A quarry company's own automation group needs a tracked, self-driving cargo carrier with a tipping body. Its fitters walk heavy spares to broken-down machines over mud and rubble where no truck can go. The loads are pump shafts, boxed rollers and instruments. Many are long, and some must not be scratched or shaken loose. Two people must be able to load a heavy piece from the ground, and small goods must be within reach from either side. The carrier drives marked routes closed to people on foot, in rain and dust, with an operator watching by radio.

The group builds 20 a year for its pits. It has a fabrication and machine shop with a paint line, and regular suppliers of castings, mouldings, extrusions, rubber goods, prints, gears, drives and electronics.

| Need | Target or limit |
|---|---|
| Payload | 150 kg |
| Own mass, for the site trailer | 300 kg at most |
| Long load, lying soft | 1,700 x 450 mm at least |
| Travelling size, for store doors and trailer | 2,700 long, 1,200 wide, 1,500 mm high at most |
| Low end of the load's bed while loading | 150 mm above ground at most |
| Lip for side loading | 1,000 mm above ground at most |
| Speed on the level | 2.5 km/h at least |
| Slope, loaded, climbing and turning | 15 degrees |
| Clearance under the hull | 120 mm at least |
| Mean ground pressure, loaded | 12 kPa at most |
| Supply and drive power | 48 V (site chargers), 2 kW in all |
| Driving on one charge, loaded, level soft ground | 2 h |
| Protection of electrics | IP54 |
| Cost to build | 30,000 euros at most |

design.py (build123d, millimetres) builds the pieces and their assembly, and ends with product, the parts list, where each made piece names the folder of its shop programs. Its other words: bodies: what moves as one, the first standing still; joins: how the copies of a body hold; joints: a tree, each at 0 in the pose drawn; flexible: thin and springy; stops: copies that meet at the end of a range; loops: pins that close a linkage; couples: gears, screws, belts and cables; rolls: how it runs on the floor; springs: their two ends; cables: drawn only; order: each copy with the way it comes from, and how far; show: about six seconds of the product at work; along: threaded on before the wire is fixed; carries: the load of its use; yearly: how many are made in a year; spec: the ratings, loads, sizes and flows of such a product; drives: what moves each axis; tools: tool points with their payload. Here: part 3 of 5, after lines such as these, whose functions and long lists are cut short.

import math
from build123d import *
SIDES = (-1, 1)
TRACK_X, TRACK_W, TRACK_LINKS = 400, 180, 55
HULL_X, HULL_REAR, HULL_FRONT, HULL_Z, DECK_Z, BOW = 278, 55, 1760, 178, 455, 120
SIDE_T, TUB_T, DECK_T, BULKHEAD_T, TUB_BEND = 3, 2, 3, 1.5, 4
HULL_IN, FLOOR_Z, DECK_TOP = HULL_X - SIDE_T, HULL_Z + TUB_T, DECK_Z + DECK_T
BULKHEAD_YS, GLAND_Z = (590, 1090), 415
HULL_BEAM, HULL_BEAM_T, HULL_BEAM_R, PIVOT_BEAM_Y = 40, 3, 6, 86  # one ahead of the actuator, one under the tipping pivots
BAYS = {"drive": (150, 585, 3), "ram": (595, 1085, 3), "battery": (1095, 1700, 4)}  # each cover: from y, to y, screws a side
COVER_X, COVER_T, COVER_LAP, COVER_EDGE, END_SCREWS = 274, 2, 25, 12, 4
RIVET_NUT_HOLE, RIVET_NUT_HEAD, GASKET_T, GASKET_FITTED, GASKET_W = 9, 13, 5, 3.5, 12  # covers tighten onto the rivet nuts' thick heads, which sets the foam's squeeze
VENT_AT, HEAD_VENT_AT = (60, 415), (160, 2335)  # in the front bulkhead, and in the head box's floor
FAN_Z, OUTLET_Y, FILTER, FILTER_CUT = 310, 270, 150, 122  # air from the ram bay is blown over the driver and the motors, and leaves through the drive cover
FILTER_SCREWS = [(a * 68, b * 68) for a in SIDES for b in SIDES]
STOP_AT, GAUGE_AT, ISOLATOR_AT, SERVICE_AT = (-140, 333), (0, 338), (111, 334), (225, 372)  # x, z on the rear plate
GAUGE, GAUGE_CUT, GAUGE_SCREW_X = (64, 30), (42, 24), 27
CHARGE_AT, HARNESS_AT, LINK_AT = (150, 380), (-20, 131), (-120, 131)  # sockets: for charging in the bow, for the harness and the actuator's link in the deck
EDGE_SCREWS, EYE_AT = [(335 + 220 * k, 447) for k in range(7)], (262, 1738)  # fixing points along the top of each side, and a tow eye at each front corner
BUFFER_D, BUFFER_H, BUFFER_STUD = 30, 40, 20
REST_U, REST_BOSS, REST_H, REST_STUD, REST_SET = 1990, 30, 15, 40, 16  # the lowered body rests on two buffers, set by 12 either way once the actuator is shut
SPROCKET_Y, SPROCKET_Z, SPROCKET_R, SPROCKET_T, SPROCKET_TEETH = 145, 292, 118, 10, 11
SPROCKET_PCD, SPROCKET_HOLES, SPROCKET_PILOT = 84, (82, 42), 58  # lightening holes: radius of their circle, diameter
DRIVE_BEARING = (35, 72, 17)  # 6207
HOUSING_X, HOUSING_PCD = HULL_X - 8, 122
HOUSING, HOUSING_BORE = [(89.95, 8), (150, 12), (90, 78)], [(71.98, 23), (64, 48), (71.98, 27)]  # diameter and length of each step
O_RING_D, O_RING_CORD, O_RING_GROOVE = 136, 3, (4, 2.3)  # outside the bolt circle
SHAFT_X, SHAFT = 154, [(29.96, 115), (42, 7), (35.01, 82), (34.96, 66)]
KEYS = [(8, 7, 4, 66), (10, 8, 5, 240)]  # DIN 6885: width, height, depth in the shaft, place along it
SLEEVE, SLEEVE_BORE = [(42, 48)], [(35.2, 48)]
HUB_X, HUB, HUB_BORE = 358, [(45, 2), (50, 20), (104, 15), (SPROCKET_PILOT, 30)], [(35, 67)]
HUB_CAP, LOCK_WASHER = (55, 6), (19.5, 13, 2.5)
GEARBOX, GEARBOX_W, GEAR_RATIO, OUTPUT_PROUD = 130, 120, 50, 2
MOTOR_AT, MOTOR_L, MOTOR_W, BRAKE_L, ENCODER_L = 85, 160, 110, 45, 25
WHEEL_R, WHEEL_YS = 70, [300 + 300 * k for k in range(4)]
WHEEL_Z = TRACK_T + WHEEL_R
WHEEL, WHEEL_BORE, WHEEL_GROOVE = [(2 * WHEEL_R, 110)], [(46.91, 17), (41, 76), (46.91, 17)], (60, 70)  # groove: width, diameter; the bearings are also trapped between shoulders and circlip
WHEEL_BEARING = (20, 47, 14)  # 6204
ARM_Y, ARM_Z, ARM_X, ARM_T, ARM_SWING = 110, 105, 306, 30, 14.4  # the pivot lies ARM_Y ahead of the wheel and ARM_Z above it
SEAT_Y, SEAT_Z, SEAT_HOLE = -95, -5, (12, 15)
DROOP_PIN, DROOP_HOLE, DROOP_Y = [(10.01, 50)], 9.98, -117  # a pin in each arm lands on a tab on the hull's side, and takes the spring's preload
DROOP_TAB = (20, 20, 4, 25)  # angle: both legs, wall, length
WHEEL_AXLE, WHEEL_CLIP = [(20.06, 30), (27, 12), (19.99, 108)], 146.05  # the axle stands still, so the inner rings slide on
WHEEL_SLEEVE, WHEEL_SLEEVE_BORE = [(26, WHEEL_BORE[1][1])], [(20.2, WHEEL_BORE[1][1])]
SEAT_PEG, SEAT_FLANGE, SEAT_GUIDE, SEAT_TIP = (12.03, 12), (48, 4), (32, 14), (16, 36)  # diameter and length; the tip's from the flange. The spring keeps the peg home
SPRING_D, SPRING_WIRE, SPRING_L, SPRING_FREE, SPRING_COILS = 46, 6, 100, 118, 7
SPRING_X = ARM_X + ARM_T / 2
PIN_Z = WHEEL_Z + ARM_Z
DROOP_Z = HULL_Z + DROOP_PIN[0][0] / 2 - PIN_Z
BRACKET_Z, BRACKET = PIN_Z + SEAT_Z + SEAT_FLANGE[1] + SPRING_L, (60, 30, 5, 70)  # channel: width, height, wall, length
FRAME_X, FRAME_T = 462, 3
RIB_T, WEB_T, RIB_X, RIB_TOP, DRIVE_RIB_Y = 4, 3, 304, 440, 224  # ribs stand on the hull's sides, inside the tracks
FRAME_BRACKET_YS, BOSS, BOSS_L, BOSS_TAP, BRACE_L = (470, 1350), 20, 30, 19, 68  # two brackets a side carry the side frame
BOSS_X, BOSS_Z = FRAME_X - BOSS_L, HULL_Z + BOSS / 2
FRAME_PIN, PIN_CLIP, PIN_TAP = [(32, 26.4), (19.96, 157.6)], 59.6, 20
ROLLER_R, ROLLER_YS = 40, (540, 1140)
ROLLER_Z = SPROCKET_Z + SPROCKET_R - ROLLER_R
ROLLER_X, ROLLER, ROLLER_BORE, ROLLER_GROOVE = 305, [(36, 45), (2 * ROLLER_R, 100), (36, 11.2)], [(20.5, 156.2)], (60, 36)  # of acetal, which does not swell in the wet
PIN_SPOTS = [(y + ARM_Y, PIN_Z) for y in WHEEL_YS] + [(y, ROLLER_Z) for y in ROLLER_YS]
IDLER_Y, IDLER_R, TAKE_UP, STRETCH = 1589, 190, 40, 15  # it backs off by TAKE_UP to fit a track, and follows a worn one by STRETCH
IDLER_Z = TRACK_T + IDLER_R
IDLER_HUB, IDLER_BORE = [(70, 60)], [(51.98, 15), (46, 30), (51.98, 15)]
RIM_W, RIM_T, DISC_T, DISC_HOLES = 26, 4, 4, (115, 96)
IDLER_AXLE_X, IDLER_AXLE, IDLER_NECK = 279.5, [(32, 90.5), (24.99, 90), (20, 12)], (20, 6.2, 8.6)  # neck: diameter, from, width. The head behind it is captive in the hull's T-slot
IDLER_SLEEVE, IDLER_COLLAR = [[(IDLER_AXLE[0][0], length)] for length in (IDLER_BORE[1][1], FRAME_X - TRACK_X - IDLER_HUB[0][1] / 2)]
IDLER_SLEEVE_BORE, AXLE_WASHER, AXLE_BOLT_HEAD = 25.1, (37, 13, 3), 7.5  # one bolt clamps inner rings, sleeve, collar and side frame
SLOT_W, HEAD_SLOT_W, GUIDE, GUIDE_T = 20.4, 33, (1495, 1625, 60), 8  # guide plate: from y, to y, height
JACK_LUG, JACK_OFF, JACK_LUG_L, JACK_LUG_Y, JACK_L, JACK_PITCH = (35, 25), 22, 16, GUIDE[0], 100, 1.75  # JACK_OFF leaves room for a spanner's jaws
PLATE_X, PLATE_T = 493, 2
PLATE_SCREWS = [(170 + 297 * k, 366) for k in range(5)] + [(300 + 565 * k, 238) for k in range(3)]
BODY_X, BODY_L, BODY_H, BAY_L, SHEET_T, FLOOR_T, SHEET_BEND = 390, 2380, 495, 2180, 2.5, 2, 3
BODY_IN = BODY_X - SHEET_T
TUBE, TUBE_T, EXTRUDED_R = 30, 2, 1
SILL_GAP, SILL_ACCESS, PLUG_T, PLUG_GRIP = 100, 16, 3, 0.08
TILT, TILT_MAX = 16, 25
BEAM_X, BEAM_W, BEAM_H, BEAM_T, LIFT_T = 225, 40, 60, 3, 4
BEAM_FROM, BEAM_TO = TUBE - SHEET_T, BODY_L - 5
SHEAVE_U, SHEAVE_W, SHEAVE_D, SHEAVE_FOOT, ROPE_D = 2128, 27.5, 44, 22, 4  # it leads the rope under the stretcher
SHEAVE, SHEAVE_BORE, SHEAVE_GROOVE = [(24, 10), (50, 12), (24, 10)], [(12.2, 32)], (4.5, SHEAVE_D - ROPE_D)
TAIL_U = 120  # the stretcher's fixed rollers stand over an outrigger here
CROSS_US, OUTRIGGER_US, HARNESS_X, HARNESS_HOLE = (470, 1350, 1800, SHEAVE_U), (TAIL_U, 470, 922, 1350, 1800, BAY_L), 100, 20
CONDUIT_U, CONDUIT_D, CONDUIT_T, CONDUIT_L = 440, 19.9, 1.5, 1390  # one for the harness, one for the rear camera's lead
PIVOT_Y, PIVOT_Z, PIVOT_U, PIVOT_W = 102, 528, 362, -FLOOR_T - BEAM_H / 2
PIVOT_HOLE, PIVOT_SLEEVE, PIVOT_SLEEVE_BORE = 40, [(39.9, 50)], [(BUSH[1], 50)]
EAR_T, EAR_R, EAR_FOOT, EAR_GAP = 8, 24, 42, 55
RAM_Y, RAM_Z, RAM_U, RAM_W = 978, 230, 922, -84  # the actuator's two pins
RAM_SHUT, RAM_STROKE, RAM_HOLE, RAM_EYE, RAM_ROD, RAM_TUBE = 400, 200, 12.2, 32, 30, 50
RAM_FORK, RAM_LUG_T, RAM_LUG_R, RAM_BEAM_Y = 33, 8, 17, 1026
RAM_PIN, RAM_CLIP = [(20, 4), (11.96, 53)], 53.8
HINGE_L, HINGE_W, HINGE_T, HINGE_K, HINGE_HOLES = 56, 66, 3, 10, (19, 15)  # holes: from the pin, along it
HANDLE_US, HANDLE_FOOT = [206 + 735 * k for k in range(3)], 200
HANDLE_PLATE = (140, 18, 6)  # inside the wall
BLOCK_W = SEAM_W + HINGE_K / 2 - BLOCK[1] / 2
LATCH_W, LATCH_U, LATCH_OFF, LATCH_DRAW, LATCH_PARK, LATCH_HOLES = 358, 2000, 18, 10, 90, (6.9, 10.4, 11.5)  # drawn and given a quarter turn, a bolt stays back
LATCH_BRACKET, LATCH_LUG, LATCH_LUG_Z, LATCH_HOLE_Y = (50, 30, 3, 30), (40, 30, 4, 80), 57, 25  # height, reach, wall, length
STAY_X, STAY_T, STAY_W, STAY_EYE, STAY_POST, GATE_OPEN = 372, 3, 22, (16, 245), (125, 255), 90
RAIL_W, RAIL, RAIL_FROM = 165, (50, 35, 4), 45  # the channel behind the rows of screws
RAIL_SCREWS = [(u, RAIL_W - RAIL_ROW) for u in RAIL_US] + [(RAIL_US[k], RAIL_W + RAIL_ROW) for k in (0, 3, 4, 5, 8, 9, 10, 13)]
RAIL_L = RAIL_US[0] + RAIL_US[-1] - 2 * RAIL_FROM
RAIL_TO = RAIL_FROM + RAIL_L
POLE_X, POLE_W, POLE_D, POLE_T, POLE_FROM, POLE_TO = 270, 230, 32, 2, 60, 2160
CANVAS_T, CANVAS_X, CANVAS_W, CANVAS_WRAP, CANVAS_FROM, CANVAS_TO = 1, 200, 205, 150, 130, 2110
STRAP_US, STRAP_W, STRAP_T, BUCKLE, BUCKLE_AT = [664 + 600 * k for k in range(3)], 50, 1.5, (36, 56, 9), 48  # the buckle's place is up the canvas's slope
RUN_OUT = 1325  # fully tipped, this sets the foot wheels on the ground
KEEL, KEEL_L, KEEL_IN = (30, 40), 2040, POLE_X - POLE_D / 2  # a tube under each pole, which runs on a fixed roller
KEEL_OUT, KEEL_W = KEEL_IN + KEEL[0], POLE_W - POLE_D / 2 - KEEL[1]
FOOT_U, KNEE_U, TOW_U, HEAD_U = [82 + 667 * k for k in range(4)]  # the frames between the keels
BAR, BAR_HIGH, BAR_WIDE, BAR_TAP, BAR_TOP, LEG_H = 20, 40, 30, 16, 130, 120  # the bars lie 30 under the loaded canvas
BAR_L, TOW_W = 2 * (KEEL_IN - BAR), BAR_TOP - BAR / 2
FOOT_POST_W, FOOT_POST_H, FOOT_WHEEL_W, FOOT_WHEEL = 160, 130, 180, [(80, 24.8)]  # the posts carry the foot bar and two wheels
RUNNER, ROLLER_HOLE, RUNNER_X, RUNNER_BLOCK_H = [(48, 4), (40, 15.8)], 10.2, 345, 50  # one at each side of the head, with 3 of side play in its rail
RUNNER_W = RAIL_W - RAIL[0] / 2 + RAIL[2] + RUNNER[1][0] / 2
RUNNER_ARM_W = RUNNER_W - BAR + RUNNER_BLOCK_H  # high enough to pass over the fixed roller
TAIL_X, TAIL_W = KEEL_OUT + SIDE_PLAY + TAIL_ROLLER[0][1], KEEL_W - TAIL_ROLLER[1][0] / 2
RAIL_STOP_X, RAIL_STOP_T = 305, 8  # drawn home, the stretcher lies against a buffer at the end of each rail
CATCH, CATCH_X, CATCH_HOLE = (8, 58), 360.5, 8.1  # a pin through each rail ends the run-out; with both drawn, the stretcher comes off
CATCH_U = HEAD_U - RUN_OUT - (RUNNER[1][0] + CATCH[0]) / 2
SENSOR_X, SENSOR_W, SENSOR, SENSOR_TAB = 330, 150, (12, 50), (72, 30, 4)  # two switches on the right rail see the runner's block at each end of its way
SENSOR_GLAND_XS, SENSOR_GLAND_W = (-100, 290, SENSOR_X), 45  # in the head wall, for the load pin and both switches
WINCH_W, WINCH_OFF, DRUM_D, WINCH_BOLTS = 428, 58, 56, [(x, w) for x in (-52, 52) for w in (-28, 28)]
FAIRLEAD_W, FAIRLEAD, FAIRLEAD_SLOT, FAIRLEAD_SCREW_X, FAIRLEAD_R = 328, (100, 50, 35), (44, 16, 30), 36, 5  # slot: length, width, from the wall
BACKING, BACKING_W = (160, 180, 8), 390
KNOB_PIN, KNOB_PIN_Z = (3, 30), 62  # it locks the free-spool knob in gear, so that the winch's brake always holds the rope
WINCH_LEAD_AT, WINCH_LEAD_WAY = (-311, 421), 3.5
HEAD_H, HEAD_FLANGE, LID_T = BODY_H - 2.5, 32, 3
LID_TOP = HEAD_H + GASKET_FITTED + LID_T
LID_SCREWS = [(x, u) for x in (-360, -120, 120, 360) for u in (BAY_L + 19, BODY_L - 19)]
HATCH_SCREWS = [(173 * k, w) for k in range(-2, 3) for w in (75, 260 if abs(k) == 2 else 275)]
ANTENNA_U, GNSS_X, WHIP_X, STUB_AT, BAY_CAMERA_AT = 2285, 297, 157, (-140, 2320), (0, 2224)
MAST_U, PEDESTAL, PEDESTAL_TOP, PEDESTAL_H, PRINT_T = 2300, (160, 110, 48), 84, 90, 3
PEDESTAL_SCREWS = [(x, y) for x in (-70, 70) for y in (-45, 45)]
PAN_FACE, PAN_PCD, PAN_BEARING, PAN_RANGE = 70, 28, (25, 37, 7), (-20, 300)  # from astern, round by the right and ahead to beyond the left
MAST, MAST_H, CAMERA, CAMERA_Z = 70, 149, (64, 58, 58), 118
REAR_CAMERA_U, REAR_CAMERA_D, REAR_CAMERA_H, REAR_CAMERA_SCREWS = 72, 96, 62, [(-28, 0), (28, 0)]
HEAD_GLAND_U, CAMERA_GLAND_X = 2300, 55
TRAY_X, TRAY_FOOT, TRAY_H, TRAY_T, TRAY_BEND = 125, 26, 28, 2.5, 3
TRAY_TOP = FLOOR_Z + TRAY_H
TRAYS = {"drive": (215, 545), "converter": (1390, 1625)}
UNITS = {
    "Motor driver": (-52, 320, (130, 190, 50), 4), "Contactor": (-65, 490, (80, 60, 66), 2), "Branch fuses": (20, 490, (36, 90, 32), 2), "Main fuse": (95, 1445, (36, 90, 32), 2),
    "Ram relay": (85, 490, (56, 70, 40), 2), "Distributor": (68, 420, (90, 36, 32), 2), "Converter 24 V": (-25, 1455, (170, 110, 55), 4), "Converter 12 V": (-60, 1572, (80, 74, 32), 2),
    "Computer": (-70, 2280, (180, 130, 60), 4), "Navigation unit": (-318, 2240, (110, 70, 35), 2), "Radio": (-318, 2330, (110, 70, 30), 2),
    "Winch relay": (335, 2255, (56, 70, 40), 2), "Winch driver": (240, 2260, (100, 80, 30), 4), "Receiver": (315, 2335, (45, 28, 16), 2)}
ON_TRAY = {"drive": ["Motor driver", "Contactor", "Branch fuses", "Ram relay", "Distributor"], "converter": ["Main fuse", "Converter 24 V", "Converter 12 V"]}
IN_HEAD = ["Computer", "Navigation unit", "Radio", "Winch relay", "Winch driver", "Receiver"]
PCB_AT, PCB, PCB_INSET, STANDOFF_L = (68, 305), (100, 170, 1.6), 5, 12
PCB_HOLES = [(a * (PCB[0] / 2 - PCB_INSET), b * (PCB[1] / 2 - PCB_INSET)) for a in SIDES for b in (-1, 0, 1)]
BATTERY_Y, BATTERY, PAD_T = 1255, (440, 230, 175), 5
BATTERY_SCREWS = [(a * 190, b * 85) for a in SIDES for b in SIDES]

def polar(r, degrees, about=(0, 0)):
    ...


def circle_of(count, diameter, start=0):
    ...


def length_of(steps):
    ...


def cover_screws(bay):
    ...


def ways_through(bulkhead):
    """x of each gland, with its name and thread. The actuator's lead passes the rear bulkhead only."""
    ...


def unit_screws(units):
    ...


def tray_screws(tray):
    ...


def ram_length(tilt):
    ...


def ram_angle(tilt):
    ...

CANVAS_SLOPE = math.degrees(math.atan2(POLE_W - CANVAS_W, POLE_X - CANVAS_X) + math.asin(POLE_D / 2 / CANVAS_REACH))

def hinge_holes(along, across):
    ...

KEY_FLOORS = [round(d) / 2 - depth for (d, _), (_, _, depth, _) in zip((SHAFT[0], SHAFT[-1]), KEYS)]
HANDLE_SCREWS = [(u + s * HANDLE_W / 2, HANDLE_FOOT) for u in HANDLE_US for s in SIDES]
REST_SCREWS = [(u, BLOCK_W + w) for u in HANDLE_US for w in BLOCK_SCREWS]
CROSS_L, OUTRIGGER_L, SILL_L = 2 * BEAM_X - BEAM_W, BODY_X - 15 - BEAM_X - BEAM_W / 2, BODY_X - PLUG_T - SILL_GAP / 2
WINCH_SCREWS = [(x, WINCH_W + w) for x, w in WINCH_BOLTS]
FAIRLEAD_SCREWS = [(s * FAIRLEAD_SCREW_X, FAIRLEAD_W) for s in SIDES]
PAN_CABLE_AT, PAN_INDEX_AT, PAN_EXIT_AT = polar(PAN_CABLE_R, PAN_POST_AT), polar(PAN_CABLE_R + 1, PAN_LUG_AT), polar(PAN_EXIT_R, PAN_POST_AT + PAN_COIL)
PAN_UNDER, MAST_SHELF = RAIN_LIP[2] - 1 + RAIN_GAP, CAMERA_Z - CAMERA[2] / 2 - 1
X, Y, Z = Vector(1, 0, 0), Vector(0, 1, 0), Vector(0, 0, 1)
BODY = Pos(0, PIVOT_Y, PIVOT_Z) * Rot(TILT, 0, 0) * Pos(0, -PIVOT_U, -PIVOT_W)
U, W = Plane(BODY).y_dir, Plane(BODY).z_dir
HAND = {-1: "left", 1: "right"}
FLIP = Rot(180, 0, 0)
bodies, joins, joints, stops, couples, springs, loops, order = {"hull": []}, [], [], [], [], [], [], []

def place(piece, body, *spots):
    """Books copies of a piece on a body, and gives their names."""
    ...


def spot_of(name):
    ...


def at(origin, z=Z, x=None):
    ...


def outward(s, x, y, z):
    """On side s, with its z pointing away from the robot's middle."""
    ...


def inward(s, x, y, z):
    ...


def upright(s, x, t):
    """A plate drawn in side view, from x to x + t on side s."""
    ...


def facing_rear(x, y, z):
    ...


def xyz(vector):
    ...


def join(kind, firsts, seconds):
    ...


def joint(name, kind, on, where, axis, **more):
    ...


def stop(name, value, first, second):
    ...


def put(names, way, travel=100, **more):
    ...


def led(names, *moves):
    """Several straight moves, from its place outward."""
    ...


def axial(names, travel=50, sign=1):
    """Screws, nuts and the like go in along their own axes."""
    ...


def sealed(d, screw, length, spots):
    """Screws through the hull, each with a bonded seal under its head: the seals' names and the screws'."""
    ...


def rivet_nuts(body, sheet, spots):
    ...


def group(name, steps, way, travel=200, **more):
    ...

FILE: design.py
def first(names):
    return [{"put": list(names)}]


# ---- Hull weldment, MIG
tub = place("Hull tub", "hull", Rot(0, 0, 90))
hull_sides = place("Hull side", "hull", *[upright(s, HULL_IN, SIDE_T) for s in SIDES])
bulkheads = [place(piece, "hull", facing_rear(0, y + BULKHEAD_T / 2, 0))[0] for piece, y in zip(("Fan bulkhead", "Bulkhead"), BULKHEAD_YS)]
ram_beam = place("Hull beam", "hull", at((-HULL_IN, RAM_BEAM_Y + HULL_BEAM / 2, FLOOR_Z + HULL_BEAM / 2), X, Y))
pivot_beam = place("Hull beam", "hull", at((-HULL_IN, PIVOT_BEAM_Y, DECK_Z - HULL_BEAM / 2), X, Y))
ram_feet = place("Ram foot", "hull", *[upright(s, RAM_FORK / 2, RAM_LUG_T) * Pos(RAM_Y, RAM_Z) for s in SIDES])
deck = place("Deck", "hull", Pos(0, 0, DECK_Z))
ears = place("Pivot ear", "hull", *[upright(s, x, EAR_T) * Pos(PIVOT_Y, PIVOT_Z) for s in SIDES for x in (BEAM_X - EAR_GAP / 2 - EAR_T, BEAM_X + EAR_GAP / 2)])
join("weld", hull_sides, tub + bulkheads + ram_beam + pivot_beam + deck)
join("weld", tub, bulkheads + ram_beam + ram_feet + deck)
join("weld", ram_beam, ram_feet)
join("weld", deck, ears + pivot_beam + bulkheads)
order += first(tub) + put(ram_beam, Z, 300) + put(ram_feet, Z, 300) + put(bulkheads, Z, 300) + put(hull_sides[:1], -X) + put(hull_sides[1:], X)
order += group("deck", first(deck) + put(pivot_beam, -Z) + put(ears, Z), Z)


def across_side(s, y, t):
    """A plate drawn in rear view for the right side, with its middle at y on side s."""
    return at((0, y + s * t / 2, 0), -s * Y, s * X)


brackets, guides, inner_lugs, droop_tabs = {}, {}, {}, {}
JACK_XS = (HULL_X + 2 * GUIDE_T + JACK_OFF, FRAME_X - JACK_OFF)
for s, side in zip(SIDES, hull_sides):
    brackets[s] = place("Spring bracket", "hull", *[at((s * HULL_X, y + ARM_Y + SEAT_Y, BRACKET_Z), s * X, s * Y) for y in WHEEL_YS])
    droop_tabs[s] = place("Droop tab", "hull", *[at((s * HULL_X, y + ARM_Y + DROOP_Y + s * DROOP_TAB[3] / 2, HULL_Z - DROOP_TAB[2]), -s * Y, s * X) for y in WHEEL_YS])
    guide_spacer, guides[s] = place("Guide spacer", "hull", upright(s, HULL_X, GUIDE_T)), place("Idler guide", "hull", upright(s, HULL_X + GUIDE_T, GUIDE_T))
    inner_lugs[s] = place("Jack lug", "hull", at((s * JACK_XS[0], JACK_LUG_Y, IDLER_Z), Y, s * X))
    join("weld", [side], brackets[s] + guide_spacer + droop_tabs[s])
    join("weld", guides[s], guide_spacer + inner_lugs[s])
    spring_ribs = place("Spring rib", "hull", *[across_side(s, y + ARM_Y + SEAT_Y, WEB_T) for y in WHEEL_YS])
    drive_rib = place("Drive rib", "hull", across_side(s, DRIVE_RIB_Y, RIB_T))
    carriers = place("Frame bracket", "hull", *[across_side(s, y, RIB_T) for y in FRAME_BRACKET_YS])
    brace = place("Frame brace", "hull", at((0, FRAME_BRACKET_YS[0] + RIB_T / 2, HULL_Z + WEB_T * (s < 0)), s * Z, s * X))
    bosses = place("Frame boss", "hull", *[outward(s, BOSS_X, y, BOSS_Z) for y in FRAME_BRACKET_YS])  # welded with a side frame as their jig
    join("weld", [side], spring_ribs + drive_rib + carriers + brace)
    join("weld", brace, carriers[:1] + bosses[:1])
    for pair in (*zip(spring_ribs, brackets[s]), *zip(carriers, bosses)):
        join("weld", pair[:1], pair[1:])
    order += put(brackets[s] + guide_spacer + drive_rib + carriers, s * X) + put(guides[s] + spring_ribs + brace, s * X) + put(inner_lugs[s] + bosses, s * X) + put(droop_tabs[s], s * X)
order += rivet_nuts("hull", deck, [Pos(x, y, DECK_TOP) for bay in BAYS for x, y in cover_screws(bay)])
for s, side in zip(SIDES, hull_sides):
    order += rivet_nuts("hull", [side], [outward(s, HULL_X, y, z) for y, z in EDGE_SCREWS])
    order += axial(place("Button screw M6x16", "hull", *[outward(s, HULL_X + GASKET_FITTED, y, z) for y, z in EDGE_SCREWS]))
    eye_at = Pos(s * EYE_AT[0], EYE_AT[1], DECK_TOP) * Rot(0, 0, -s * 45)  # bedded on sealant, and turned toward the tow bridle
    order += axial(place("Hull eye", "hull", eye_at)) + led(place("Nut M10", "hull", eye_at * Pos(0, 0, -DECK_T) * FLIP), -Z * 30, -s * X * 100 - Y * 150, Z * 200)


def bearing(name, spot, inner_body, outer_body, shaft, housing, held="press"):
    """Without a shaft, the inner ring is a sliding fit."""
    rings = place(f"{name} inner ring", inner_body, spot) + place(f"{name} outer ring", outer_body, spot)
    join(held, rings[:1], shaft)
    join(held, rings[1:], housing)
    return rings


# ---- Running gear, drives and tracks
drives, tracks = [], {}

for s in SIDES:
    hand = HAND[s]
    sprocket_body, rotor_body, take_up, idler_body = f"{hand} sprocket", f"{hand} rotor", f"{hand} take-up", f"{hand} idler"
    tracks[s] = place("Track", "hull", Pos(s * TRACK_X, 0, 0))
    pins = place("Frame pin", "hull", *[outward(s, HULL_X, y, z) for y, z in PIN_SPOTS])
    order += put(pins, s * X)
    for names in sealed(10, "Bolt", 20, [inward(s, HULL_IN, y, z) for y, z in PIN_SPOTS]):
        order += led(names, -s * X * 220, Z * 300)

    # Motor, gearbox, keyed shaft, keyed hub, sprocket
    def on_shaft(x):
        return at((s * x, SPROCKET_Y, SPROCKET_Z), s * X, Z)

    gear_at = outward(s, HULL_IN, SPROCKET_Y, SPROCKET_Z)
    stator, rotor = place("Motor stator", "hull", gear_at), place("Motor rotor", rotor_body, gear_at)
    output = place("Gearbox output", sprocket_body, on_shaft(HULL_IN))
    gear_motor = place("Gearbox case", "hull", gear_at) + output + stator + rotor + place("Motor brake", "hull", gear_at) + place("Motor encoder", "hull", gear_at)
    housing = place("Bearing housing", "hull", outward(s, HOUSING_X, SPROCKET_Y, SPROCKET_Z))
    shaft, hub = place("Drive shaft", sprocket_body, on_shaft(SHAFT_X)), place("Sprocket hub", sprocket_body, on_shaft(HUB_X))
    seat = HOUSING_X + HOUSING_BORE[0][1]
    near, far = [bearing("Drive bearing", on_shaft(x), sprocket_body, "hull", shaft, housing) for x in (seat - DRIVE_BEARING[2], seat + length_of(SLEEVE))]
    sleeve = place("Bearing sleeve", sprocket_body, on_shaft(seat))
    seal = place("Shaft seal", "hull", on_shaft(HOUSING_X + length_of(HOUSING)) * FLIP)
    keys = [place(f"Key {width}x{height}", sprocket_body, on_shaft(SHAFT_X) * at((floor, 0, z), X, Z)) for (width, height, _, z), floor in zip(KEYS, KEY_FLOORS)]
    hub_end = HUB_X + length_of(HUB)
    join("press", seal, housing)
    order += led(gear_motor, -s * X * 30, Y * 98, Z * 260)
    order += group(f"{hand} final drive", first(housing) + put(near, -s * X) + put(sleeve, s * X) + put(far, s * X) + put(seal, s * X) + put(shaft, -s * X, 170)
                   + put(keys[0] + keys[1], Z, 12) + put(hub, s * X) + axial(place("Hub cap", sprocket_body, on_shaft(hub_end)))
                   + axial(place("Lock washer", sprocket_body, on_shaft(hub_end + HUB_CAP[1])))
                   + axial(place("Bolt M12x25", sprocket_body, on_shaft(hub_end + HUB_CAP[1] + LOCK_WASHER[2]))) + axial(place("O-ring", "hull", on_shaft(HULL_X + O_RING_GROOVE[1] - O_RING_CORD / 2)), 120, -1), s * X)
    for names in sealed(10, "Cap screw", 30, [gear_at * Pos(x, y, SIDE_T + HOUSING[1][1]) for x, y in circle_of(4, HOUSING_PCD, 45)]):
        order += axial(names, 170)
    inner_end = on_shaft(HULL_IN - GEARBOX_W - OUTPUT_PROUD) * FLIP
    for piece, rise in (("Hub cap", 0), ("Lock washer", HUB_CAP[1]), ("Bolt M12x25", HUB_CAP[1] + LOCK_WASHER[2])):
        order += led(place(piece, sprocket_body, inner_end * Pos(0, 0, rise)), -s * X * 50, Y * 100, Z * 260)
    sprocket = place("Sprocket", sprocket_body, on_shaft(TRACK_X - SPROCKET_T / 2))
    order += put(sprocket, s * X) + axial(place("Cap screw M10x25", sprocket_body, *[on_shaft(TRACK_X + SPROCKET_T / 2) * Pos(x, y) for x, y in circle_of(6, SPROCKET_PCD)]))
    joint(sprocket_body, "hinge", "hull", (s * TRACK_X, SPROCKET_Y, SPROCKET_Z), -X)
    joint(rotor_body, "hinge", "hull", (s * (HULL_IN - GEARBOX_W / 2), SPROCKET_Y + MOTOR_AT, SPROCKET_Z), Y)
    couples.append({"follows": rotor_body, "drive": sprocket_body, "ratio": s * GEAR_RATIO, "between": rotor + output, "unit": True})
    drives.append({"joint": sprocket_body, "by": stator + rotor, "rated": 143, "peak": 286, "speed": 3000 * 6 / GEAR_RATIO, "brake": True})

    def runs_in_track(name, wheel):
        couples.append({"follows": name, "drive": sprocket_body, "between": wheel + sprocket, "belt": tracks[s][0]})

    # Road wheels on sprung arms
    for k, y in enumerate(WHEEL_YS):
        arm_body, wheel_body, pivot_y = f"{hand} arm {k + 1}", f"{hand} wheel {k + 1}", y + ARM_Y
        arm = place("Swing arm", arm_body, upright(s, ARM_X, ARM_T) * Pos(pivot_y, PIN_Z))
        bushes = place("Bush", arm_body, inward(s, ARM_X, pivot_y, PIN_Z), outward(s, ARM_X + ARM_T, pivot_y, PIN_Z))
        axle = place("Wheel axle", arm_body, outward(s, ARM_X, y, WHEEL_Z))
        foot = Vector(s * SPRING_X, pivot_y + SEAT_Y, BRACKET_Z - SPRING_L)
        spring_seat = place("Spring seat", arm_body, Pos(foot - Z * (SEAT_PEG[1] + SEAT_FLANGE[1])))
        spring, buffer = [place(piece, "hull", Pos(foot + Z * SPRING_L) * FLIP) for piece in ("Wheel spring", "Buffer")]
        wheel = place("Road wheel", wheel_body, outward(s, TRACK_X - length_of(WHEEL) / 2, y, WHEEL_Z))
        near, far = [bearing("Wheel bearing", outward(s, x, y, WHEEL_Z), arm_body, wheel_body, [], wheel) for x in (TRACK_X - WHEEL_BORE[1][1] / 2 - WHEEL_BEARING[2], TRACK_X + WHEEL_BORE[1][1] / 2)]
        sleeve = place("Wheel sleeve", arm_body, outward(s, TRACK_X - length_of(WHEEL_SLEEVE) / 2, y, WHEEL_Z))
        droop_pin = place("Droop pin", arm_body, outward(s, ARM_X + ARM_T - length_of(DROOP_PIN), pivot_y + DROOP_Y, PIN_Z + DROOP_Z))
        join("press", bushes + axle + spring_seat + droop_pin, arm)
        joint(arm_body, "hinge", "hull", (s * SPRING_X, pivot_y, PIN_Z), -X, range=[0, ARM_SWING])
        joint(wheel_body, "hinge", arm_body, (s * TRACK_X, y, WHEEL_Z), -X)
        stop(arm_body, 0, droop_pin[0], droop_tabs[s][k])
        stop(arm_body, ARM_SWING, spring_seat[0], buffer[0])
        springs.append({"copy": spring[0], "from": ["hull", xyz(foot + Z * SPRING_L)], "to": [arm_body, xyz(foot)]})
        runs_in_track(wheel_body, wheel)
        order += axial(buffer) + axial(place("Lock nut M8", "hull", Pos(foot + Z * (SPRING_L + BRACKET[2]))), 30) + put(spring, -Z, 60)
        order += group(arm_body, first(arm) + axial(bushes) + put(axle, s * X) + axial(spring_seat) + group(wheel_body, first(wheel) + put(near, -s * X) + put(sleeve, s * X) + put(far, s * X), s * X, 130)
                       + axial(place("Circlip 20", arm_body, outward(s, ARM_X + WHEEL_CLIP, y, WHEEL_Z))), s * X, turn={"at": [0, pivot_y, PIN_Z], "axis": [1, 0, 0], "angle": 28})
        order += axial(place("Circlip 20", "hull", outward(s, HULL_X + PIN_CLIP, pivot_y, PIN_Z)), 140) + axial(droop_pin, 130)
    for k, y in enumerate(ROLLER_YS):
        roller_body = f"{hand} roller {k + 1}"
        roller = place("Top roller", roller_body, outward(s, ROLLER_X, y, ROLLER_Z))
        joint(roller_body, "hinge", "hull", (s * TRACK_X, y, ROLLER_Z), -X)
        runs_in_track(roller_body, roller)
        order += put(roller, s * X, 170)

    # Idler: hub, disc and rim are welded; its axle hooks into the hull's T-slot, is set by the jack screws, and is clamped to the side frame
    def on_idler(x):
        return outward(s, x, IDLER_Y, IDLER_Z)

    hub, disc, rim = [place(piece, idler_body, on_idler(TRACK_X - width / 2)) for piece, width in (("Idler hub", length_of(IDLER_HUB)), ("Idler disc", DISC_T), ("Idler rim", RIM_W))]
    axle = place("Idler axle", take_up, on_idler(IDLER_AXLE_X))
    near, far = [bearing("Idler bearing", on_idler(x), take_up, idler_body, [], hub) for x in (TRACK_X - length_of(IDLER_HUB) / 2, TRACK_X + IDLER_BORE[1][1] / 2)]
    join("weld", disc, hub + rim)
    runs_in_track(idler_body, rim)
    sleeve, collar = place("Idler sleeve", take_up, on_idler(TRACK_X - length_of(IDLER_SLEEVE) / 2)), place("Idler collar", take_up, on_idler(FRAME_X - length_of(IDLER_COLLAR)))
    order += group(idler_body, first(hub) + put(disc, s * X) + put(rim, s * X) + put(near, -s * X) + put(sleeve, s * X) + put(far, s * X) + put(axle, -s * X, 110) + put(collar, s * X), Y, 400)
    frame = place("Side frame", "hull", upright(s, FRAME_X, FRAME_T))
    spacers = place("Plate spacer", "hull", *[outward(s, FRAME_X + FRAME_T, y, z) for y, z in PLATE_SCREWS])
    outer_lug = place("Jack lug", "hull", at((s * JACK_XS[1], JACK_LUG_Y, IDLER_Z), Y, -s * X))
    outer_guide = place("Idler guide", "hull", upright(s, FRAME_X + FRAME_T, GUIDE_T))
    join("weld", frame, spacers + outer_lug + outer_guide)
    order += group(f"{hand} frame", first(frame) + put(spacers + outer_guide, s * X) + put(outer_lug, -s * X), s * X)
    order += axial(place("Bolt M10x20", "hull", *[outward(s, FRAME_X + FRAME_T, y, z) for y, z in PIN_SPOTS + [(y, BOSS_Z) for y in FRAME_BRACKET_YS]]))
    clamp_body, clamp_x = f"{hand} axle bolt", FRAME_X + FRAME_T + GUIDE_T
    clamp_bolt, clamp_turns = place("Bolt M12x25", clamp_body, on_idler(clamp_x + AXLE_WASHER[2])), int(360 * (PLATE_X - clamp_x - AXLE_WASHER[2] - AXLE_BOLT_HEAD) / JACK_PITCH)
    order += axial(place("Axle washer", take_up, on_idler(clamp_x))) + axial(clamp_bolt)
    jacks, backed_off = [], {clamp_body: -360}
    for which, x in zip(("inner", "outer"), JACK_XS):
        jack_body = f"{hand} {which} jack"
        jacks += place("Jack screw", jack_body, facing_rear(s * x, IDLER_Y - IDLER_AXLE[0][0] / 2 - JACK_L, IDLER_Z))
        backed_off[jack_body] = -round(360 * TAKE_UP / JACK_PITCH)
        joint(jack_body, "screw", "hull", (s * x, JACK_LUG_Y, IDLER_Z), Y, pitch=JACK_PITCH, range=[-round(360 * JACK_L / JACK_PITCH), 0], comes_out=True)
        order += group(jack_body, first(jacks[-1:]) + put(place("Thin nut M12", "hull", facing_rear(s * x, JACK_LUG_Y, IDLER_Z)), Y), -Y, 80)
    joint(take_up, "slide", "hull", (s * TRACK_X, IDLER_Y, IDLER_Z), Y, range=[-TAKE_UP, 0], after=backed_off, holds_by=[jacks[0], axle[0]])
    joint(clamp_body, "screw", take_up, (s * clamp_x, IDLER_Y, IDLER_Z), -s * X, pitch=JACK_PITCH, range=[-clamp_turns, 0])
    joint(idler_body, "hinge", take_up, (s * TRACK_X, IDLER_Y, IDLER_Z), -X)
    stop(take_up, -TAKE_UP, axle[0], guides[s][0])
    stop(take_up, 0, rim[0], tracks[s][0])  # a new track is taut here; the slots go on for one that has stretched
    order += [{"put": tracks[s], "in_place": "wound"}]  # the endless track is bent over its wheels, with the idler backed off
    side_plate = place("Side plate", "hull", upright(s, PLATE_X, PLATE_T))
    stop(clamp_body, -clamp_turns, clamp_bolt[0], side_plate[0])  # with the side plate on, a slack bolt can't fall out
    order += put(side_plate, s * X)
    order += axial(place("Cap screw M8x16", "hull", *[outward(s, PLATE_X + PLATE_T, y, z) for y, z in PLATE_SCREWS]))

# ---- Panel fittings, each with its own sealing ring; glands, vent and fan
stop_at, gauge_at, isolator_at, service_at = [facing_rear(x, HULL_REAR, z) for x, z in (STOP_AT, GAUGE_AT, ISOLATOR_AT, SERVICE_AT)]
charge_at, harness_at, link_at = at((CHARGE_AT[0], HULL_FRONT, CHARGE_AT[1]), Y, X), Pos(*HARNESS_AT, DECK_TOP), Pos(*LINK_AT, DECK_TOP)
behind, from_drive_bay = Pos(0, 0, -TUB_T) * FLIP, (Y * 190, Z * 200)
order += axial(place("Stop button body", "hull", stop_at) + place("Stop button head", "hull", stop_at))
order += led(place("Stop button nut", "hull", stop_at), *from_drive_bay) + led(place("Stop button contacts", "hull", stop_at), *from_drive_bay)
gauge = place("Gauge case", "hull", gauge_at) + place("Gauge screen", "hull", gauge_at)
join("glue", gauge[:1], gauge[1:])
order += axial(gauge)
order += axial(place("Button screw M4x12", "hull", *[gauge_at * Pos(s * GAUGE_SCREW_X, 0, 4) for s in SIDES]))
order += led(place("Lock nut M4", "hull", *[gauge_at * Pos(s * GAUGE_SCREW_X, 0) * behind for s in SIDES]), *from_drive_bay)
order += led(place("Isolator body", "hull", isolator_at), *from_drive_bay) + axial(place("Isolator nut", "hull", isolator_at)) + axial(place("Isolator knob", "hull", isolator_at))
order += axial(place("Button screw M4x8", "hull", isolator_at * Pos(0, 0, 30)))
order += axial(place("Service socket", "hull", service_at) + place("Charging socket", "hull", charge_at) + place("Harness socket", "hull", harness_at) + place("Link socket", "hull", link_at))
order += led(place("Panel nut M16", "hull", service_at * behind), *from_drive_bay) + led(place("Panel nut M25", "hull", charge_at * behind), -Y * 120, Z * 200)
order += led(place("Panel nut M25", "hull", *[spot * Pos(0, 0, -DECK_T) * FLIP for spot in (harness_at, link_at)]), -Z * 30, *from_drive_bay)
behind_bulkhead = Pos(0, 0, -BULKHEAD_T) * FLIP
for dry, y, which in zip(SIDES, BULKHEAD_YS, ("rear", "front")):
    for x, piece, d in ways_through(which):
        spot = at((x, y + dry * BULKHEAD_T / 2, GLAND_Z), dry * Y, X)
        order += led(place(piece, "hull", spot), dry * Y * 60, Z * 200) + led(place(f"Panel nut M{d}", "hull", spot * behind_bulkhead), -dry * Y * 90, -X * x, Z * 200)
vent_at, fan_at = facing_rear(VENT_AT[0], BULKHEAD_YS[1] - BULKHEAD_T / 2, VENT_AT[1]), at((0, BULKHEAD_YS[0] + BULKHEAD_T / 2, FAN_Z), Y, X)
order += led(place("Vent", "hull", vent_at), -Y * 90, Z * 200) + led(place("Panel nut M12", "hull", vent_at * behind_bulkhead), Y * 60, Z * 200)
order += led(place("Filter fan", "hull", fan_at), Y * 120, Z * 300)
order += led(place("Button screw M4x8", "hull", *[fan_at * Pos(x, y) * behind_bulkhead for x, y in FILTER_SCREWS]), -Y * 60, Z * 300)

# ---- Electrics in the hull
for name in TRAYS:
    plate = place(f"{name.title()} tray", "hull", Pos(0, 0, FLOOR_Z))
    nuts = place("Clinch nut M6", "hull", *[Pos(x, y, FLOOR_Z + TRAY_T) for x, y in tray_screws(name)])
    units = [place(unit, "hull", Pos(*UNITS[unit][:2], TRAY_TOP))[0] for unit in ON_TRAY[name]]
    join("press", nuts, plate)
    steps = first(plate) + axial(nuts)
    if name == "drive":
        posts = place("Standoff", "hull", *[Pos(*PCB_AT, TRAY_TOP - TRAY_T) * Pos(x, y) for x, y in PCB_HOLES])
        pcb_at = Pos(*PCB_AT, TRAY_TOP - TRAY_T + STANDOFF_L)
        join("press", posts, plate)
        steps += axial(posts, 30, -1) + axial(place("Control board", "hull", pcb_at)) + axial(place("Cap screw M3x8", "hull", *[pcb_at * Pos(x, y, PCB[2]) for x, y in PCB_HOLES]))
    steps += axial(units) + axial(place("Button screw M4x8", "hull", *[Pos(x, y, TRAY_TOP - TRAY_T) * FLIP for x, y in unit_screws(ON_TRAY[name])]))
    order += group(f"{name} tray", steps, Z, 300)
    for names in sealed(6, "Button screw", 10, [Pos(x, y, HULL_Z) * FLIP for x, y in tray_screws(name)]):
        order += axial(names)
order += axial(place("Battery pad", "hull", Pos(0, BATTERY_Y, FLOOR_Z)), 300) + axial(place("Battery", "hull", Pos(0, BATTERY_Y, FLOOR_Z + PAD_T)), 300)
for names in sealed(8, "Button screw", 20, [Pos(x, BATTERY_Y + y, HULL_Z) * FLIP for x, y in BATTERY_SCREWS]):
    order += axial(names)

# ---- Tipping actuator and hull covers
ram_way = Vector(0, *polar(1, ram_angle(TILT)))
ram_at, ram_out = at((0, RAM_Y, RAM_Z), ram_way, ram_way.cross(X) * -1), ram_length(TILT) - RAM_SHUT
ram_case, ram_rod = place("Actuator housing", "ram", ram_at), place("Actuator rod", "ram rod", ram_at * Pos(0, 0, ram_out))


def pinned(body, spot, pin="Ram pin"):
    """A pin through a fork of the actuator or the sheave, with its circlip."""
    spot = spot * at((-RAM_FORK / 2 - RAM_LUG_T - RAM_PIN[0][1], 0, 0), X, Y)
    return axial(place(pin, body, spot), 70, -1) + axial(place("Circlip 12", body, spot * Pos(0, 0, RAM_CLIP)), 20)


order += put(ram_case + place("Actuator motor", "ram", ram_at) + ram_rod, Z, 300) + pinned("hull", Pos(0, RAM_Y, RAM_Z))
for bay in BAYS:
    if bay != "ram":  # the ram bay drains through the belly
        order += axial(place(f"{bay.title()} gasket", "hull", Pos(0, 0, DECK_TOP)))
    plate = place(f"{bay.title()} cover", "hull", Pos(0, 0, DECK_TOP + GASKET_FITTED))
    if bay == "drive":
        hood_at = Pos(0, OUTLET_Y, DECK_TOP + GASKET_FITTED + COVER_T)
        screws = place("Button screw M4x8", "hull", *[hood_at * Pos(x, y, -COVER_T) * FLIP for x, y in FILTER_SCREWS])
        order += group("drive cover", first(plate) + axial(place("Outlet hood", "hull", hood_at)) + axial(screws), Z)
    else:
        order += put(plate, ram_way if bay == "ram" else Z, 300)
    order += axial(place("Cap screw M6x20", "hull", *[Pos(x, y, DECK_TOP + GASKET_FITTED + COVER_T) for x, y in cover_screws(bay)]))

# ---- Body weldment, MIG; the lugs of latches, sheave and actuator are welded with their pins in place
UNDER, TUBE_W = -FLOOR_T, -FLOOR_T - TUBE / 2
floor = place("Floor", "body", BODY * Pos(0, 0, UNDER))
beams = place("Beam", "body", *[BODY * at((s * BEAM_X, BEAM_FROM, PIVOT_W), Y, X) for s in SIDES])
members = place("Cross member", "body", *[BODY * at((-CROSS_L / 2, u, TUBE_W), X, Y) for u in CROSS_US])
lift = place("Lift member", "body", BODY * at((-CROSS_L / 2, RAM_U, PIVOT_W), X, Y))
lift_lugs = place("Lift lug", "body", *[BODY * upright(s, RAM_FORK / 2, RAM_LUG_T) * Pos(RAM_U, RAM_W) for s in SIDES])
sills = place("Sill", "body", *[BODY * outward(s, SILL_GAP / 2, TUBE / 2 - SHEET_T, TUBE_W) for s in SIDES])
walls = place("Wall", "body", *[BODY * upright(s, BODY_IN, SHEET_T) for s in SIDES])
head_wall, nose = place("Head wall", "body", BODY * Pos(0, BAY_L) * Rot(0, 0, 90)), place("Nose", "body", BODY * Pos(0, BODY_L) * Rot(0, 0, -90))
backing = place("Winch backing", "body", BODY * facing_rear(0, BAY_L + SHEET_T + BACKING[2], 0))
sheave_lugs = place("Sheave lug", "body", *[BODY * upright(s, RAM_FORK / 2, RAM_LUG_T) * Pos(SHEAVE_U, SHEAVE_W) for s in SIDES])
REST_X, REST_W = BEAM_X - (BEAM_W + BUFFER_D) / 2, DECK_TOP - PIVOT_Z + PIVOT_W + REST_H
rest_bosses = place("Rest boss", "body", *[BODY * Pos(s * REST_X, REST_U, REST_W + REST_SET + REST_BOSS) * FLIP for s in SIDES])
roller_posts = place("Roller post", "body", *[BODY * Pos(s * (TAIL_X + BAR / 2), TAIL_U) for s in SIDES])
stay_pads = place("Stay pad", "body", *[BODY * inward(s, BODY_IN, *STAY_POST) for s in SIDES])
for pair in (*zip(rest_bosses, beams), *zip(stay_pads, walls)):
    join("weld", pair[:1], pair[1:])
join("weld", floor, beams + members + lift + sills + walls + head_wall + nose + sheave_lugs + roller_posts)
join("weld", beams, members + lift)
join("weld", lift, lift_lugs)
join("weld", walls, head_wall + nose)
join("weld", backing, head_wall)
body_steps = first(floor) + put(beams, -W) + put(members + lift + sills, -W) + put(lift_lugs + rest_bosses, -W) + put(sheave_lugs + roller_posts, W)
sleeves = []
for s, beam, sill in zip(SIDES, beams, sills):
    outriggers = place("Outrigger", "body", *[BODY * outward(s, BEAM_X + BEAM_W / 2, u, TUBE_W) for u in OUTRIGGER_US])
    sleeves += place("Pivot sleeve", "body", BODY * outward(s, BEAM_X - length_of(PIVOT_SLEEVE) / 2, PIVOT_U, PIVOT_W))
    join("weld", outriggers, floor + [beam])
    join("weld", [beam], [sill, sleeves[-1]])
    body_steps += put(outriggers, -W) + put(sleeves[-1:], s * X, 200)
body_steps += put(walls, W) + axial(stay_pads) + group("head wall", first(head_wall) + put(backing, U), W, 520) + put(nose, U)
LATCHES = {(s, end): BODY * (at((s * (BODY_X + TUBE / 2), -SHEET_T, LATCH_W), X, Z) if end == "rear" else at((s * BODY_X, LATCH_U, LATCH_W), s * Y, Z)) for s in SIDES for end in ("rear", "front")}
latch_brackets, latch_lugs = {}, {}
for (s, end), spot in LATCHES.items():
    latch_brackets[s, end] = place("Latch bracket", f"{HAND[s]} board" if end == "rear" else "body", spot * at((LATCH_BRACKET[0] / 2, 0, 0), Y, X))
    latch_lugs[s, end] = place("Latch lug", "gate" if end == "rear" else f"{HAND[s]} board", spot * Pos(LATCH_LUG_Z, 0, -LATCH_LUG[3] / 2 - s * LATCH_HOLE_Y))
for s, wall in zip(SIDES, walls):
    join("weld", latch_brackets[s, "front"], [wall])
    body_steps += put(latch_brackets[s, "front"], s * X)


def plugged(piece, body, tubes, *spots):
    plugs = place(piece, body, *spots)
    for plug, tube in zip(plugs, tubes):
        join("press", [plug], [tube])
    return axial(plugs, 20)


for s, sleeve in zip(SIDES, sleeves):
    bushes = place("Bush", "body", *[spot_of(sleeve) * end for end in (FLIP, Pos(0, 0, length_of(PIVOT_SLEEVE)))])
    join("press", bushes, [sleeve])
    body_steps += axial(bushes, 20)
body_steps += plugged("Square plug", "body", sills, *[spot_of(sill) * Pos(0, 0, SILL_L) for sill in sills])
conduits = place("Conduit", "body", *[BODY * at((s * HARNESS_X, CONDUIT_U, TUBE_W), Y, X) for s in SIDES])
join("glue", conduits, members[:3] + lift)
rests = place("Rest buffer", "body", *[spot_of(boss) * Pos(0, 0, REST_BOSS + REST_SET) for boss in rest_bosses])
body_steps += put(conduits, U, 2000)
for rest, boss in zip(rests, rest_bosses):
    body_steps += group(rest, first([rest]) + put(place("Thin nut M8", "body", spot_of(boss) * Pos(0, 0, REST_BOSS)), W), -W, 50)

# ---- Head box: rivet nuts, glands, electronics, sheave, winch, hatch and lid
body_steps += rivet_nuts("body", head_wall, [BODY * facing_rear(x, BAY_L, w) for x, w in HATCH_SCREWS])
for sheet, screws in ((head_wall, LID_SCREWS[::2]), (nose, LID_SCREWS[1::2])):
    body_steps += rivet_nuts("body", sheet, [BODY * Pos(x, u, HEAD_H) for x, u in screws])
for fitting, d, t, spot in (("Gland", 25, FLOOR_T, Pos(HARNESS_X, HEAD_GLAND_U, UNDER) * FLIP), ("Small gland", 16, FLOOR_T, Pos(CAMERA_GLAND_X, HEAD_GLAND_U, UNDER) * FLIP),
                            ("Vent", 12, FLOOR_T, Pos(*HEAD_VENT_AT, UNDER) * FLIP), ("Twin gland", 25, SHEET_T, facing_rear(WINCH_LEAD_AT[0], BAY_L, WINCH_LEAD_AT[1])),
                            *[("Small gland", 16, SHEET_T, facing_rear(x, BAY_L, SENSOR_GLAND_W)) for x in SENSOR_GLAND_XS]):
    body_steps += axial(place(fitting, "body", BODY * spot))
    body_steps += led(place(f"Panel nut M{d}", "body", BODY * spot * Pos(0, 0, -t) * FLIP), Plane(BODY * spot).z_dir * -60, W * 520)
for unit in IN_HEAD:
    body_steps += led(place(unit, "body", BODY * Pos(*UNITS[unit][:2])), W * 100, W * 50 + U * ((BAY_L + BODY_L) / 2 - UNITS[unit][1]), W * 520)
body_steps += axial(place("Button screw M4x8", "body", *[BODY * Pos(x, u, UNDER) * FLIP for x, u in unit_screws(IN_HEAD)]))
body_steps += axial(place("Rear camera", "body", BODY * Pos(0, REAR_CAMERA_U, UNDER) * FLIP))
body_steps += axial(place("Button screw M4x8", "body", *[BODY * Pos(x, REAR_CAMERA_U + u) for x, u in REAR_CAMERA_SCREWS]))
sheave_at = BODY * Pos(0, SHEAVE_U, SHEAVE_W)
body_steps += put(place("Sheave", "sheave", sheave_at * outward(1, -length_of(SHEAVE) / 2, 0, 0)), -U) + pinned("body", sheave_at, "Load pin")
joint("sheave", "hinge", "body", sheave_at.position, X)
winch_at = BODY * at((0, BAY_L - WINCH_OFF, WINCH_W), X, Y)
winch_motor, drum = place("Winch motor", "body", winch_at), place("Winch drum", "winch", winch_at)
winch_frame, knob_pin = place("Winch frame", "body", winch_at), place("Knob pin", "body", winch_at * at((-KNOB_PIN[1] / 2, 0, KNOB_PIN_Z), X, Y))
join("press", knob_pin, winch_frame)
body_steps += put(winch_frame + winch_motor + drum, -U) + put(knob_pin, -U)
body_steps += axial(place("Cap screw M8x25", "body", *[BODY * at((x, BAY_L + SHEET_T + BACKING[2], w), Y, X) for x, w in WINCH_SCREWS]))
body_steps += put(place("Fairlead", "body", BODY * Pos(0, BAY_L, FAIRLEAD_W - FAIRLEAD[2] / 2)), -U)
body_steps += axial(place("Cap screw M8x70", "body", *[BODY * facing_rear(x, BAY_L - FAIRLEAD[1], w) for x, w in FAIRLEAD_SCREWS]), 80)
body_steps += axial(place("Lock nut M8", "body", *[BODY * at((x, BAY_L + SHEET_T + BACKING[2], w), Y, X) for x, w in FAIRLEAD_SCREWS]))
body_steps += axial(place("Hatch gasket", "body", BODY * facing_rear(0, BAY_L, 0))) + axial(place("Hatch", "body", BODY * facing_rear(0, BAY_L - GASKET_FITTED, 0)))
body_steps += axial(place("Cap screw M6x20", "body", *[BODY * facing_rear(x, BAY_L - GASKET_FITTED - SHEET_T, w) for x, w in HATCH_SCREWS]), 22)


def on_lid(x, u):
    return BODY * Pos(x, u, LID_TOP)


under_lid, pedestal_at = Pos(0, 0, -LID_T) * FLIP, on_lid(0, MAST_U)
mast_at, pan_at = pedestal_at * Pos(0, 0, PEDESTAL_H + 1), pedestal_at * Pos(0, 0, PAN_FACE)
gnss_ats, aerial_ats = [on_lid(s * GNSS_X, ANTENNA_U) for s in SIDES], [on_lid(s * WHIP_X, ANTENNA_U) for s in SIDES] + [on_lid(*STUB_AT), on_lid(*BAY_CAMERA_AT)]
pedestal, mast = place("Pedestal", "body", pedestal_at), place("Mast", "mast", mast_at)  # the pedestal is bedded on sealant; with mast and motor it is one spare part
inserts = place("Insert", "body", *[pedestal_at * Pos(x, y) * FLIP for x, y in PEDESTAL_SCREWS])
pan_gearbox, pan_motor, pan_shaft = place("Pan gearbox", "body", pan_at), place("Pan motor", "body", pan_at), place("Pan shaft", "mast", pan_at)
pan_rings = bearing("Pan bearing", pedestal_at * Pos(0, 0, PEDESTAL_H - PAN_BEARING[2]), "mast", "body", mast, pedestal, "glue")
index_switch, magnet = place("Index switch", "body", pedestal_at * Pos(*PAN_INDEX_AT, PEDESTAL_H)), place("Index magnet", "mast", mast_at * Pos(*PAN_INDEX_AT, PAN_UNDER))
join("press", inserts, pedestal)
join("glue", index_switch, pedestal)
join("glue", magnet, mast)
mast_steps = (first(pedestal) + axial(inserts, 20) + put(pan_gearbox + pan_motor + pan_shaft, -W, 130) + axial(place("Cap screw M3x8", "body", *[pan_at * Pos(x, y, 3) for x, y in circle_of(4, PAN_PCD, 45)]))
              + put(pan_rings, W) + axial(index_switch) + group("mast shell", first(mast) + put(magnet, -W, 30), W) + axial(place("Mast camera", "mast", mast_at * Pos(0, 0, CAMERA_Z)), 80)
              + axial(place("Cap screw M5x12", "mast", *[mast_at * outward(s, MAST / 2, 0, CAMERA_Z) for s in SIDES])))
lid_steps = (first(place("Lid", "body", BODY * Pos(0, 0, LID_TOP - LID_T))) + group("mast", mast_steps, W)
             + axial(place("Button screw M4x10", "body", *[pedestal_at * Pos(x, y) * under_lid for x, y in PEDESTAL_SCREWS]))
             + axial(place("GNSS antenna", "body", *gnss_ats) + place("Whip aerial", "body", *aerial_ats[:2]) + place("Stub aerial", "body", aerial_ats[2]))
             + axial(place("Bay camera post", "body", aerial_ats[3]) + place("Bay camera", "body", aerial_ats[3]))
             + axial(place("Antenna nut", "body", *[spot * under_lid for spot in gnss_ats]) + place("Panel nut M12", "body", *[spot * under_lid for spot in aerial_ats])))
body_steps += axial(place("Lid gasket", "body", BODY * Pos(0, 0, HEAD_H))) + group("lid", lid_steps, W)
body_steps += axial(place("Button screw M6x20", "body", *[on_lid(x, u) for x, u in LID_SCREWS]), 21)

# ---- Rails, handles and rest blocks
rails, home_buffers, RAIL_UNDER, SWITCH_US = [], [], RAIL_W - RAIL[0] / 2, (HEAD_U - RUN_OUT, HEAD_U)

for s in SIDES:
    rails += place("Rail", "body", BODY * at((s * BODY_IN, RAIL_FROM + RAIL_L * (s > 0), RAIL_W), -s * Y, Z))
    rail_stop = place("Rail stop", "body", BODY * across_side(s, RAIL_TO + RAIL_STOP_T / 2, RAIL_STOP_T))
    home_buffers += place("Buffer", "body", BODY * facing_rear(s * RAIL_STOP_X, RAIL_TO, RUNNER_ARM_W))
    join("weld", rails[-1:], rail_stop)
    steps = first(rails[-1:]) + put(rail_stop, U)
    for u in SWITCH_US * (s > 0):
        tab = place("Sensor tab", "body", BODY * Pos(SENSOR_X, u, RAIL_UNDER - SENSOR_TAB[2]))
        join("weld", rails[-1:], tab)
        steps += put(tab, -W) + put(place("End switch", "body", BODY * Pos(SENSOR_X, u, SENSOR_W)), -W, 30)
        steps += axial(place("Panel nut M12", "body", BODY * Pos(SENSOR_X, u, RAIL_UNDER), spot_of(tab[0]) * FLIP))
    steps += axial(home_buffers[-1:]) + axial(place("Lock nut M8", "body", BODY * at((s * RAIL_STOP_X, RAIL_TO + RAIL_STOP_T, RUNNER_ARM_W), Y, X)))
    body_steps += [{"group": f"{HAND[s]} rail", "steps": steps}, *led([f"@{HAND[s]} rail"], -s * X * 20, -U * 25, W * 500)]
    body_steps += led(place("Button screw M6x16", "body", *[BODY * inward(s, BODY_IN - RAIL[2], u, w) for u, w in RAIL_SCREWS]), -s * X * 110, -U * 100, W * 500)
    body_steps += axial(place("Rail nut", "body", *[BODY * outward(s, BODY_X, u, w) for u, w in RAIL_SCREWS]))
    body_steps += axial(place("Rest block", "body", *[BODY * at((s * BODY_X, u, BLOCK_W), s * X, s * Y) for u in HANDLE_US]))
    body_steps += axial(place("Handle", "body", *[BODY * at((s * BODY_X, u, HANDLE_FOOT), s * X, s * Y) for u in HANDLE_US]))
    body_steps += led(place("Handle plate", "body", *[BODY * inward(s, BODY_IN, u, HANDLE_FOOT) for u in HANDLE_US]), W * 15, -s * X * 50, W * 400)
    body_steps += axial(place("Button screw M6x16", "body", *[BODY * inward(s, BODY_IN - HANDLE_PLATE[2], u, w) for u, w in HANDLE_SCREWS]))
    body_steps += axial(place("Button screw M5x16", "body", *[BODY * inward(s, BODY_IN, u, w) for u, w in REST_SCREWS]))


def rolls_on(piece, body, carrier, screw, spot):
    """A roller on a shoulder screw: its name, and the steps that fit it."""
    names = place(piece, body, spot * Pos(0, 0, 0.1))
    joint(body, "hinge", carrier, spot.position, X)
    return names, axial(names) + axial(place(screw, carrier, spot))


# ---- Stretcher: a welded frame that runs like a drawer, on two runners at its head and two fixed rollers at the tail, so that nothing leaves its track.
# Its canvas is bonded round the poles, and the straps are sewn to it.
bars = place("Cross bar", "stretcher", *[BODY * at((-BAR_L / 2, u, top - BAR_HIGH / 2), X, Y) for u, top in ((FOOT_U, FOOT_POST_W + FOOT_POST_H), (KNEE_U, BAR_TOP), (HEAD_U, BAR_TOP))])
bars.insert(2, *place("Tow bar", "stretcher", BODY * at((0, TOW_U, TOW_W), X, Y)))
poles = place("Pole", "stretcher", *[BODY * at((s * POLE_X, POLE_FROM, POLE_W), Y, X) for s in SIDES])
keels = place("Keel", "stretcher", *[BODY * at((s * (KEEL_IN + KEEL[0] / 2), POLE_FROM, KEEL_W + KEEL[1] / 2), Y, X) for s in SIDES])
steps, arms, runners, fitting = first(bars), [], [], []
for s, pole, keel in zip(SIDES, poles, keels):
    hand, leg_x = HAND[s], s * (KEEL_IN - BAR / 2)
    legs = place("Foot post", "stretcher", BODY * Pos(leg_x, FOOT_U, FOOT_POST_W)) + place("Stretcher leg", "stretcher", *[BODY * Pos(leg_x, u, BAR_TOP - BAR_HIGH) for u in (KNEE_U, TOW_U, HEAD_U)])
    arms += place("Runner arm", "stretcher", BODY * outward(s, KEEL_OUT, HEAD_U, RUNNER_ARM_W))
    block = place("Runner block", "stretcher", BODY * Pos(s * (RUNNER_X - BAR / 2), HEAD_U, RUNNER_W - BAR / 2))
    join("weld", [keel], legs + [pole, arms[-1]])
    join("weld", arms[-1:], block)
    for pair in zip(legs, bars):
        join("weld", pair[:1], pair[1:])
    for names in (legs, [keel], [pole, arms[-1]], block):
        steps += put(names, s * X)
    runner, more = rolls_on("Runner", f"{hand} runner", "stretcher", "Runner screw", BODY * outward(s, RUNNER_X, HEAD_U, RUNNER_W))
    runners += runner
    fitting += more + rolls_on("Foot wheel", f"{hand} foot wheel", "stretcher", "Roller screw", BODY * inward(s, KEEL_IN - BAR, FOOT_U, FOOT_WHEEL_W))[1]
    body_steps += rolls_on("Tail roller", f"{hand} tail roller", "body", "Roller screw", BODY * inward(s, TAIL_X, TAIL_U, TAIL_W))[1]
canvas = place("Canvas", "stretcher", BODY * Pos(0, (CANVAS_FROM + CANVAS_TO) / 2))
join("glue", canvas, poles)
steps += put(canvas, U, 2100)
buckle_x, buckle_w = polar(CANVAS_T + STRAP_T, CANVAS_SLOPE + 90, polar(BUCKLE_AT, CANVAS_SLOPE, (CANVAS_X, CANVAS_W)))
for u in STRAP_US:
    strap = place("Strap", "stretcher", BODY * Pos(0, u))
    join("sew", strap, canvas)
    steps += put(strap + place("Buckle", "stretcher", BODY * Pos(-buckle_x, u, buckle_w) * Rot(0, CANVAS_SLOPE, 0)), U, 2200)
steps += plugged("Pole plug", "stretcher", poles * 2, *[spot_of(pole) * end for end in (FLIP, Pos(0, 0, POLE_TO - POLE_FROM)) for pole in poles])
steps += plugged("Keel plug", "stretcher", keels * 2, *[spot_of(keel) * end for end in (FLIP, Pos(0, 0, KEEL_L)) for keel in keels])
steps += axial(place("Tow eye", "stretcher", BODY * at((0, TOW_U + BAR_WIDE / 2, TOW_W), Y, X)))
body_steps += group("stretcher", steps + fitting, -U, 2200)
catches = []
for s, rail in zip(SIDES, rails):
    catch_body, spot = f"{HAND[s]} catch", BODY * at((s * CATCH_X, CATCH_U, RAIL_W + RAIL[0] / 2), Z, Y)
    catches += place("Catch pin", catch_body, spot)
    joint(catch_body, "slide", "body", spot.position, W, range=[0, CATCH[1]], comes_out=True)
    stop(catch_body, 0, catches[-1], rail)
body_steps += axial(catches, 70)


# ---- Side boards and gate
def hinged(moving, spots, grip, sheet):
    """Hinges with their screws and nuts; grip and sheet: what the screws of the fixed and the moving leaves pass through."""
    steps, screws, nuts = [], [], []
    for spot in spots:
        steps += axial(place("Fixed leaf", "body", spot) + place("Moving leaf", moving, spot))
        for body, side, through in (("body", -1, grip), (moving, 1, sheet)):
            for y, x in hinge_holes([0], side * HINGE_HOLES[0]):
                screws += place("Button screw M6x16", body, spot * Pos(x, y, HINGE_T))
                nuts += place("Lock nut M6", body, spot * Pos(x, y, -through) * FLIP)
    if grip == SHEET_T:
        return steps + axial(screws) + axial(nuts, 20)
    below = [name for name in nuts if name in bodies["body"]]
    return steps + axial(screws) + led(below, U * 40, -W * 60) + led([name for name in nuts if name not in below], U * 30, W * 600)
